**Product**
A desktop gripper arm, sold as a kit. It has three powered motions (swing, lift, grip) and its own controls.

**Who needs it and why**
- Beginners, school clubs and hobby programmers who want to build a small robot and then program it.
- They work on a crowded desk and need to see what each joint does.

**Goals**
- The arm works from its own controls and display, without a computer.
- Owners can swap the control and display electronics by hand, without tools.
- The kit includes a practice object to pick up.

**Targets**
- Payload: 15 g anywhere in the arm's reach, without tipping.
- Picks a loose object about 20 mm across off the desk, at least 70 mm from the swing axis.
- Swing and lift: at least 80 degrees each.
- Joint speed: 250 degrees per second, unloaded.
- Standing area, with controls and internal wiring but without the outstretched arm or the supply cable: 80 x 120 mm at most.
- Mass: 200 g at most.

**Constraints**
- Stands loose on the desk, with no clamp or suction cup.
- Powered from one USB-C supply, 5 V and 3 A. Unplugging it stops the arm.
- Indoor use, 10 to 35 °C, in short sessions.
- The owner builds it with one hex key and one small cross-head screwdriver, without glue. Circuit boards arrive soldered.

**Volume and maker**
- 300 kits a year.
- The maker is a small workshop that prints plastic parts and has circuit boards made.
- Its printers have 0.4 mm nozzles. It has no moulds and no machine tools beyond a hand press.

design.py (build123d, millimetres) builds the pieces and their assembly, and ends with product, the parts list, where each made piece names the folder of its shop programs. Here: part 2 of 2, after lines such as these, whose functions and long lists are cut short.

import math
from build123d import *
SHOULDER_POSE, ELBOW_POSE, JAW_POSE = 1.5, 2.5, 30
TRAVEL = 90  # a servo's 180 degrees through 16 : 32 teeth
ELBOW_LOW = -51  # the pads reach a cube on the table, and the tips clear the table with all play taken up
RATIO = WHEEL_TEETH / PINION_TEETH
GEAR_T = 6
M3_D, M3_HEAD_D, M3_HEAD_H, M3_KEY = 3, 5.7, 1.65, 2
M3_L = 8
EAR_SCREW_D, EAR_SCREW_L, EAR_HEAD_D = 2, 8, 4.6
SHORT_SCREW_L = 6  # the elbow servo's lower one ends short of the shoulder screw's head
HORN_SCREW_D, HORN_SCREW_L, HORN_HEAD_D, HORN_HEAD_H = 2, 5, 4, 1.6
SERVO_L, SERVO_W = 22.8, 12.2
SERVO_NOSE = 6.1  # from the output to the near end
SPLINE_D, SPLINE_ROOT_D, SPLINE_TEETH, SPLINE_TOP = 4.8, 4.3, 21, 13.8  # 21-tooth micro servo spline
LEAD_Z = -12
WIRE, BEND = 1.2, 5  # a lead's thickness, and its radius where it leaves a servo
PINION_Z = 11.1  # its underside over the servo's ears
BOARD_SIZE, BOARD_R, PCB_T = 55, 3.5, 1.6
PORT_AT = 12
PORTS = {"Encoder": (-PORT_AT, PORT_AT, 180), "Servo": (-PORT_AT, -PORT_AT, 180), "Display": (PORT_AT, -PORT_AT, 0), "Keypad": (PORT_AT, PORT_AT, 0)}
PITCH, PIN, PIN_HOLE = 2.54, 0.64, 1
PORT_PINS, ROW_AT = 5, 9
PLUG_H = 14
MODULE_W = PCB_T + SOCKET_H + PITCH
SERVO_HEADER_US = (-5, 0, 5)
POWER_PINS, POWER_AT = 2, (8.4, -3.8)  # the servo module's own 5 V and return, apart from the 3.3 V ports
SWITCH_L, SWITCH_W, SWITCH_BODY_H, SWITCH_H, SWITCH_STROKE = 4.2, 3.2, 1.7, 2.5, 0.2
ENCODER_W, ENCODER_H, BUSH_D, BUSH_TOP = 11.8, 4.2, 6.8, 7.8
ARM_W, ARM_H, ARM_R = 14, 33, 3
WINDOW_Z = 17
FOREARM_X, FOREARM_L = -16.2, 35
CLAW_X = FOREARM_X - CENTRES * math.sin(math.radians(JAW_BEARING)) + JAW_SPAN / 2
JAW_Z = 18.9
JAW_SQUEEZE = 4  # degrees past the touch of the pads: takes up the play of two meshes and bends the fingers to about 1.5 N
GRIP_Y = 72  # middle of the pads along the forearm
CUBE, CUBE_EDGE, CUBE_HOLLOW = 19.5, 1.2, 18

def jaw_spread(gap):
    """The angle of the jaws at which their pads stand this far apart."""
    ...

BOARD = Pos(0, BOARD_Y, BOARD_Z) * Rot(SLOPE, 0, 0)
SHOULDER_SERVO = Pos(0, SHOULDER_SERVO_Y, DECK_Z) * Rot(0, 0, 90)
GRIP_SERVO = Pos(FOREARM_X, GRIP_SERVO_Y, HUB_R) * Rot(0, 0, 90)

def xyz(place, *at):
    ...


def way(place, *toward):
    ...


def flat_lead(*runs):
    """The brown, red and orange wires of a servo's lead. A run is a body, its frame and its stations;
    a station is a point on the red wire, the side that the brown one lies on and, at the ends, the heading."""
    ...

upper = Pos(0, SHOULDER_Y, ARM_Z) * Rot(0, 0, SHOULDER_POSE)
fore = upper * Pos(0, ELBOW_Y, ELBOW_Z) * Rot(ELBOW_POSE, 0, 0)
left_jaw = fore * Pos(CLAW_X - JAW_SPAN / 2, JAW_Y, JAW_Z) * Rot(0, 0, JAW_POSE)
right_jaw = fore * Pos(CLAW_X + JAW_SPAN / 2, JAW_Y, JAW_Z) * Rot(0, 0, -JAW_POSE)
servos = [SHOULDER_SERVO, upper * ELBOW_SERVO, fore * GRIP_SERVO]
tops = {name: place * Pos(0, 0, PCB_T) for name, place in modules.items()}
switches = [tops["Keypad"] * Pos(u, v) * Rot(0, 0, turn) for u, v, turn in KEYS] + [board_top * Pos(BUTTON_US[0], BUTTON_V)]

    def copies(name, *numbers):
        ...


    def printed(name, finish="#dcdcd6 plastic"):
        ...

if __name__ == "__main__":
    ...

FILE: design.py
    def etched(name):
        return {name: {"folder": name.lower().replace(" ", "_"), "material": "FR4", "finish": "#1c2126 plastic"}}

    def bought(name, unit, material, finish, grams, **more):
        return {name: {"bought": unit, "material": material, "finish": finish, "grams": grams, **more}}

    def thread(male, d, pitch, start, end):
        return [{"male": male, "d": d, "pitch": pitch, "from": [0, 0, start], "to": [0, 0, end]}]

    def hinge(name, on, moves, place, axis, span=None):
        return {"name": name, "type": "hinge", "on": on, "moves": moves, "at": xyz(place, 0, 0, 0), "axis": way(place, *axis), **({"range": span} if span else {})}

    def put(names, place, toward, travel):
        return {"put": names, "from": way(place, *toward), "travel": travel}

    def drive_steps(n):
        """The pinion covers one ear screw, so it goes on last."""
        parts = [f"Servo case-{n}", f"Servo case screws-{n}", f"Servo output-{n}"], EAR_SCREWS[n - 1], [f"Pinion-{n}"], [f"Horn screw-{n}"]
        return [put(names, servos[n - 1], Z, 30) for names in parts]

    def module_unit(name, n, *steps):
        pairs = [put([f"Module header bar-{k}", f"Module header pins-{k}"], BOARD, (0, 0, -1), 10) for k in (2 * n - 1, 2 * n)]
        return {"group": f"{name.lower()} module", "steps": [{"put": [f"{name} board-1"]}, *pairs, *steps]}

    def to_plug(channel):
        """Out through the left leg's scoop and up to a plug; the three leads lie one inside the other."""
        u, inset = PORTS["Servo"][0] - SERVO_HEADER_US[channel], 1.5 * channel
        loop = [(-26, -12, inset - 8.5), (inset - 35, -16, inset - 7.5), (inset - 38, -17, 1.5), (inset - 35.5, -17, 12), (inset - 31.5, -15.5, 22 - inset / 2),
                (0.1 * inset - 24.5, -13.2, PLUG_TOP + 2.2 - 0.6 * inset)]
        return ("base", BOARD, *[(at, Y) for at in loop], ((u, -PORT_AT, PLUG_TOP - 1), Y, (0.5, 0, -0.87)))

    X, Y, Z, LEFT, WORLD = (1, 0, 0), (0, 1, 0), (0, 0, 1), (-1, 0, 0), Location()
    PLUG_TOP = MODULE_W + PCB_T + PITCH + PLUG_H
    BLUE, BLACK = "#0a4fd8 plastic", "#141416 plastic"
    SERVO = "hobby servo micro 13 g, metal gears, 0.15 N m and 600 degrees/s at 5 V, 4.8 to 6 V, 0.8 A stalled, 300 mm lead"
    EAR_SCREWS = copies("Ear screw", 1, 2), ["Short ear screw-1", "Ear screw-3"], copies("Ear screw", 4, 5)
    SOCKET, SOCKET_2 = (f"pin header, female 1x{n}, 2.54 mm pitch, surface mount, 6 mm high, 3 A" for n in (PORT_PINS, POWER_PINS))
    HEADER_5, HEADER_3, HEADER_2 = (f"pin header 1x{n}, 2.54 mm pitch, straight, 3 A" for n in (PORT_PINS, 3, POWER_PINS))
    PLUG = "JR servo plug, 3 contacts at 2.54 mm, 3 A"
    SWITCH = "tactile switch 4.2 x 3.2 x 2.5, surface mount, 1.6 N"
    ENCODER = "rotary encoder 11 mm, 20 detents, 20 pulses, plain bush, push switch"
    DISPLAY = "IPS display panel 0.96 inch, 80 x 160, ST7735S, 3.3 V, with flex tail"
    BUTTONS = ["up key", "left key", "middle key", "right key", "down key", "boot button"]
    AXES, RATED_TORQUE, PEAK_TORQUE, SPEED = ("shoulder", "elbow", "gripper"), 0.1, 0.3, 300
    JAW_SHUT, JAW_ON_CUBE = (round(jaw_spread(gap) - JAW_SQUEEZE - JAW_POSE, 1) for gap in (0, CUBE))

    product = {
        "name": "ClawBot desktop gripper arm",
        "yearly": 300,
        "pieces": {
            **printed("Turret"), **printed("Left leg"), **printed("Right leg"), **printed("Shoulder gear"), **printed("Upper arm"),
            **printed("Forearm"), **printed("Claw body"), **printed("Left jaw"), **printed("Right jaw"), **printed("Pinion", BLUE), **printed("Cube", BLUE),
            **etched("Controller board"), **etched("Encoder board"), **etched("Servo board"), **etched("Display board"), **etched("Keypad board"),
            **bought("Servo case", SERVO, "PC", "#2a2624 plastic", 12.3),  # the case is smoky and shows its gears
            **bought("Servo case screws", SERVO, "steel", "zinc steel", 0.05),
            **bought("Servo output", SERVO, "brass", "brass", 0.6, threads=thread(False, HORN_SCREW_D, 0.4, SPLINE_TOP, SPLINE_TOP - 4)),
            "Horn screw": {"bought": "ISO7045 M2x5", "finish": "stainless steel"},
            **bought("Ear screw", "flanged pan-head tapping screw 2 x 8", "steel", "stainless steel", 0.3, threads=thread(True, EAR_SCREW_D, -0.8, 0, -EAR_SCREW_L)),
            **bought("Short ear screw", "flanged pan-head tapping screw 2 x 6", "steel", "stainless steel", 0.25, threads=thread(True, EAR_SCREW_D, -0.8, 0, -SHORT_SCREW_L)),
            **bought("Button screw", "button head socket screw M3 x 8 to ISO 7380, forming its own thread in the print", "stainless steel 304", "stainless steel", 0.55, threads=thread(True, M3_D, -0.5, 0, -M3_L)),
            **bought("USB socket", "USB-C receptacle, 16 pins, 5 V 3 A", "stainless steel 304", "stainless steel", 0.7),
            **bought("Bus socket", "JST SH socket, 4 pins, side entry", "PA6", "#d8ccb0 plastic", 0.1),
            **bought("Port socket strip", SOCKET, "PA6", BLACK, 0.15), **bought("Port socket contacts", SOCKET, "phosphor bronze", "tin", 0.1),
            **bought("Module header bar", HEADER_5, "PA6", BLACK, 0.1), **bought("Module header pins", HEADER_5, "brass", "tin", 0.17),
            **bought("Power socket strip", SOCKET_2, "PA6", BLACK, 0.06), **bought("Power socket contacts", SOCKET_2, "phosphor bronze", "tin", 0.04),
            **bought("Power header bar", HEADER_2, "PA6", BLACK, 0.04), **bought("Power header pins", HEADER_2, "brass", "tin", 0.07),
            **bought("Servo header bar", HEADER_3, "PA6", BLACK, 0.06), **bought("Servo header pins", HEADER_3, "brass", "tin", 0.12),
            **bought("Servo plug", PLUG, "PA6", BLACK, 0.25), **bought("Servo plug contacts", PLUG, "phosphor bronze", "tin", 0.25),
            **bought("Switch body", SWITCH, "PA6", "#cfc8b8 plastic", 0.05), **bought("Switch button", SWITCH, "PA6", BLACK, 0.01),
            **bought("Encoder body", ENCODER, "zinc", "zinc steel", 2.8), **bought("Encoder shaft", ENCODER, "aluminium", "aluminium", 1),
            **bought("Knob", "ribbed control knob for a 6 mm D shaft, 9 x 8.5, black", "ABS", BLACK, 0.35),
            **bought("Display panel", DISPLAY, "glass", "#30333a plastic", 1.2), **bought("Display seal", DISPLAY, "silicone", "#14559c plastic", 0.02),
        },
        "bodies": {
            "base": ["Turret-1"],
            "upper arm": ["Upper arm-1", "Shoulder gear-1", "Servo case-2", "Servo case screws-2", *EAR_SCREWS[1], *copies("Button screw", 1, 2, 9)],
            "forearm": ["Forearm-1", "Claw body-1", "Servo case-3", "Servo case screws-3", *EAR_SCREWS[2], *copies("Button screw", 3, 4, 5)],
            "left jaw": ["Left jaw-1"],
            "right jaw": ["Right jaw-1"],
            **{f"{axis} pinion": [f"Pinion-{n}", f"Servo output-{n}", f"Horn screw-{n}"] for n, axis in enumerate(AXES, 1)},
            "knob": ["Encoder shaft-1", "Knob-1"],
            **{name: [f"Switch button-{n}"] for n, name in enumerate(BUTTONS, 1)},
        },
        "joins": [
            *[[name, "Controller board-1", "solder"] for name in ("USB socket-1", "Bus socket-1", "Switch body-6", "Power socket contacts-1", *copies("Port socket contacts", *range(1, 9)))],
            *[[f"Module header pins-{2 * n + k}", f"{name} board-1", "solder"] for n, name in enumerate(PORTS) for k in (1, 2)],
            # The port sockets and servo plugs grip their pins by spring contacts and pull off by hand
            *[[f"Module header pins-{n}", f"Port socket contacts-{m}", "press"] for n, m in enumerate((2, 1, 4, 3, 5, 6, 7, 8), 1)],
            *[[f"Servo plug contacts-{n}", f"Servo header pins-{n}", "press"] for n in (1, 2, 3)],
            ["Power header pins-1", "Power socket contacts-1", "press"],
            *[[name, "Servo board-1", "solder"] for name in ("Power header pins-1", *copies("Servo header pins", 1, 2, 3))],
            *[[f"Switch body-{n}", "Keypad board-1", "solder"] for n in range(1, 6)],
            ["Encoder body-1", "Encoder board-1", "solder"], ["Knob-1", "Encoder shaft-1", "press"],
            # The panel comes with its seal and lies on adhesive tape; its flex tail is soldered to the board's underside
            ["Display panel-1", "Display board-1", "glue"], ["Display seal-1", "Display panel-1", "glue"],
        ],
        "joints": [
            hinge("shoulder", "base", "upper arm", upper, Z, [-TRAVEL / 2 - SHOULDER_POSE, TRAVEL / 2 - SHOULDER_POSE]),
            hinge("elbow", "upper arm", "forearm", fore * Pos(FOREARM_X, 0, 0), X, [ELBOW_LOW - ELBOW_POSE, ELBOW_LOW + TRAVEL - ELBOW_POSE]),
            hinge("gripper", "forearm", "left jaw", left_jaw, Z, [JAW_SHUT, JAW_SHUT + TRAVEL]),
            hinge("right jaw", "forearm", "right jaw", right_jaw, Z),
            *[hinge(f"{axis} pinion", on, f"{axis} pinion", place * Pos(0, 0, PINION_Z), Z) for axis, on, place in zip(AXES, ("base", "upper arm", "forearm"), servos)],
            hinge("knob", "base", "knob", tops["Encoder"] * Pos(0, 0, ENCODER_H), Z),
            *[{"name": name, "type": "slide", "on": "base", "moves": name, "at": xyz(place, 0, 0, SWITCH_H), "axis": way(place, 0, 0, -1), "range": [0, SWITCH_STROKE]} for name, place in zip(BUTTONS, switches)],
        ],
        "couples": [
            {"follows": "shoulder pinion", "drive": "shoulder", "ratio": -RATIO, "between": ["Pinion-1", "Shoulder gear-1"]},
            {"follows": "elbow pinion", "drive": "elbow", "ratio": RATIO, "between": ["Pinion-2", "Forearm-1"]},
            {"follows": "gripper pinion", "drive": "gripper", "ratio": -RATIO, "between": ["Pinion-3", "Left jaw-1"]},
            {"follows": "right jaw", "drive": "gripper", "ratio": -1, "between": ["Right jaw-1", "Left jaw-1"]},
        ],
        # Each servo stalls at 0.15 N m, bears a third of that for good and runs free at 600 degrees a second; the printed gears' losses are left out
        "drives": [{"joint": axis, "by": [f"Servo case-{n}", f"Servo output-{n}"], "rated": RATED_TORQUE, "peak": PEAK_TORQUE, "speed": SPEED, "brake": False} for n, axis in enumerate(AXES, 1)],
        # The controller ramps each move at 1500 degrees a second squared, so that the base stays down with the full payload
        "tools": [{"on": "Claw body-1", "at": xyz(fore, CLAW_X, GRIP_Y, JAW_Z + GEAR_T / 2), "payload_kg": 0.015}],
        # Rails: +5 V, 3 A from the USB-C socket through the fuse, a shunt and a soft-starting switch to the servo module's power pins, for three servos of 0.8 A stalled;
        # +3.3 V, 0.6 A from the controller's low-dropout regulator for the processor and for all four ports alike: encoder (1), servo adapter (2), display (3), keypad (4).
        # A TVS array right behind the USB-C socket clamps its data and CC lines.
        # The processor reads on the CC lines what the source gives, and on the shunt what the servos draw: it stops the jaws closing at 0.3 A, and opens the switch on a stall.
        # Each servo holds its own driver and potentiometer. Its lead brings ground (brown), +5 V (red) and the pulse (orange):
        # gripper on channel 1, elbow on channel 2, shoulder on channel 3. There is no brake and no stop button: the USB plug cuts the drives.
        # Of their 300 mm the leads use 290, 235 and 145 at most; their loops give the 30 mm that the joints draw
        "cables": [
            *flat_lead(("forearm", fore * GRIP_SERVO, ((SERVO_NOSE, 0, LEAD_Z), Y, X), ((SERVO_NOSE + BEND, 0, LEAD_Z - BEND), Y, (0, 0, -1)), ((SERVO_NOSE, 0, LEAD_Z - 2 * BEND), Y, LEFT)),
                       ("forearm", fore, ((-11, 18.5, -12.5), (-1, -1, 0)), ((-4.5, 12.5, -4), LEFT)),
                       ("upper arm", upper, ((-2.5, 27.5, 27), LEFT), ((-0.5, 20.5, 30.5), (-1, -1, 0)), ((5.5, 13.5, 29.7), (0, -1, 0), (1, -0.4, -0.1)), ((10.8, 10.6, 23), (0, -1, 0)), ((11.3, 6, 14), (-1, -1, 0)), ((13.5, -3, 5), LEFT)),
                       ("base", WORLD, ((14, 65, 29), LEFT), ((13.5, 50, 22), LEFT), ((10.5, 33, 20.5), LEFT), ((2, 24.5, 16.6), Y), ((-12, 20.5, 13.6), Y)),
                       to_plug(0)),
            *flat_lead(("upper arm", upper, ((ARM_W / 2 - 3, 0, WINDOW_Z + SERVO_L / 2 + WIRE / 2), Y, X), ((8.6, 0, 29), Y, X), ((13.6, 0, 24), Y, (0.3, 0, -0.95)), ((14.5, -1, 15), (-0.5, 1, 0)), ((16.2, -6, 6.5), LEFT)),
                       ("base", WORLD, ((18, 64, 29.5), LEFT), ((18.5, 51, 17.5), LEFT), ((19, 36, 14), LEFT), ((19, 19, 13.6), LEFT), ((19, 11, 8.5), (-1, 0, -1)),
                        ((13.5, 6.5, 5.5), (0, 0, -1)), ((4, 9, 7), (0, 0, -1)), ((-6, 12.5, 11.5), (0, 1, -1)), ((-16, 16, 13.6), Y)),
                       to_plug(1)),
            *flat_lead(("base", SHOULDER_SERVO, ((SERVO_NOSE, 0, LEAD_Z), (0, -1, 0), X), ((SERVO_NOSE + BEND, BEND, LEAD_Z), X, Y)),
                       ("base", WORLD, ((-11, 72.5, 9.5), (0, 1, 0)), ((-13.5, 72.5, 18.5), (-1, 1, 0)), ((-13.5, 65.5, 24.6), LEFT), ((-13, 42, 23.8), LEFT), ((-16, 26, 17.6), (-1, 1, 0))),
                       to_plug(2)),
        ],
        "beside": ["Cube-1"],
        "order": [
            {"put": ["Turret-1"]},
            put(["Left leg-1"], WORLD, LEFT, 15), put(["Right leg-1"], WORLD, X, 15),
            *drive_steps(1),
            {"group": "upper arm", "steps": [{"put": ["Upper arm-1"]}, put(["Shoulder gear-1"], upper, (0, 0, -1), 6), put(["Button screw-1"], WORLD, Z, 42)]},
            put(["@upper arm"], WORLD, Z, 32), put(["Button screw-9"], WORLD, (0, 0, -1), 12),
            *drive_steps(2),
            put(["Forearm-1"], servos[1], Z, 22), put(["Button screw-2"], servos[1], Z, 10),
            *drive_steps(3),
            {"group": "claw", "steps": [{"put": ["Claw body-1"]}, put(["Left jaw-1"], fore, Z, 8), put(["Right jaw-1"], fore, Z, 8), put(copies("Button screw", 4, 5), fore, Z, 10)]},
            put(["@claw"], fore, (0, 1, 0), 15), put(["Button screw-3"], fore, (0, 1, 0), 12),
            {"group": "controller", "steps": [
                {"put": ["Controller board-1"]}, put(["USB socket-1", "Bus socket-1"], BOARD, (0, 0, -1), 5), put(["Switch body-6", "Switch button-6"], BOARD, Z, 5),
                put(["Power socket strip-1", "Power socket contacts-1"], BOARD, Z, 8),
                *[put([f"Port socket strip-{n}", f"Port socket contacts-{n}"], BOARD, Z, 8) for n in range(1, 9)]]},
            put(["@controller"], BOARD, Z, 15), put(copies("Button screw", 6, 7, 8), BOARD, Z, 15),
            module_unit("Encoder", 1, put(["Encoder body-1", "Encoder shaft-1"], BOARD, Z, 6), put(["Knob-1"], BOARD, Z, 10)), put(["@encoder module"], BOARD, Z, 12),
            module_unit("Servo", 2, put(["Power header bar-1", "Power header pins-1"], BOARD, (0, 0, -1), 10),
                        *[put([f"Servo header bar-{n}", f"Servo header pins-{n}"], BOARD, Z, 6) for n in (1, 2, 3)]), put(["@servo module"], BOARD, Z, 12),
            # The display's tail is soldered first and the panel then folded over the board's edge
            module_unit("Display", 3, put(["Display panel-1", "Display seal-1"], BOARD, (-1, 0, 0), 32)), put(["@display module"], BOARD, Z, 12),
            module_unit("Keypad", 4, *[put([f"Switch body-{n}", f"Switch button-{n}"], BOARD, Z, 5) for n in range(1, 6)]), put(["@keypad module"], BOARD, Z, 12),
            # Each plug is on its servo's lead and is threaded through ahead of that servo; it is listed where it is plugged in
            *[put([f"Servo plug-{n}", f"Servo plug contacts-{n}"], BOARD, Z, 10) for n in (1, 2, 3)],
            put(["Cube-1"], WORLD, Z, 25),
        ],
        "show": [
            {"move": {"shoulder": -42, "gripper": 35, "knob": 120}, "seconds": 1},
            {"move": {"elbow": -53, "knob": 240}, "seconds": 0.9},
            {"move": {"gripper": JAW_ON_CUBE, "middle key": SWITCH_STROKE}, "seconds": 0.5},
            {"move": {"elbow": 30, "knob": 60, "middle key": 0}, "seconds": 0.9},
            {"move": {"shoulder": 40, "knob": -120}, "seconds": 1.1},
            {"move": {"elbow": -53}, "seconds": 0.8},
            {"move": {"gripper": 45, "middle key": SWITCH_STROKE}, "seconds": 0.5},
            {"move": {"shoulder": 0, "elbow": 0, "gripper": 0, "knob": 0, "middle key": 0}, "seconds": 1},
        ],
        "spec": {
            "grams": 167,  # with the turret and legs printed solid
            "volts": 5,
            "loads": [{"joint": axis, "newton_metres": PEAK_TORQUE} for axis in AXES],
        },
    }
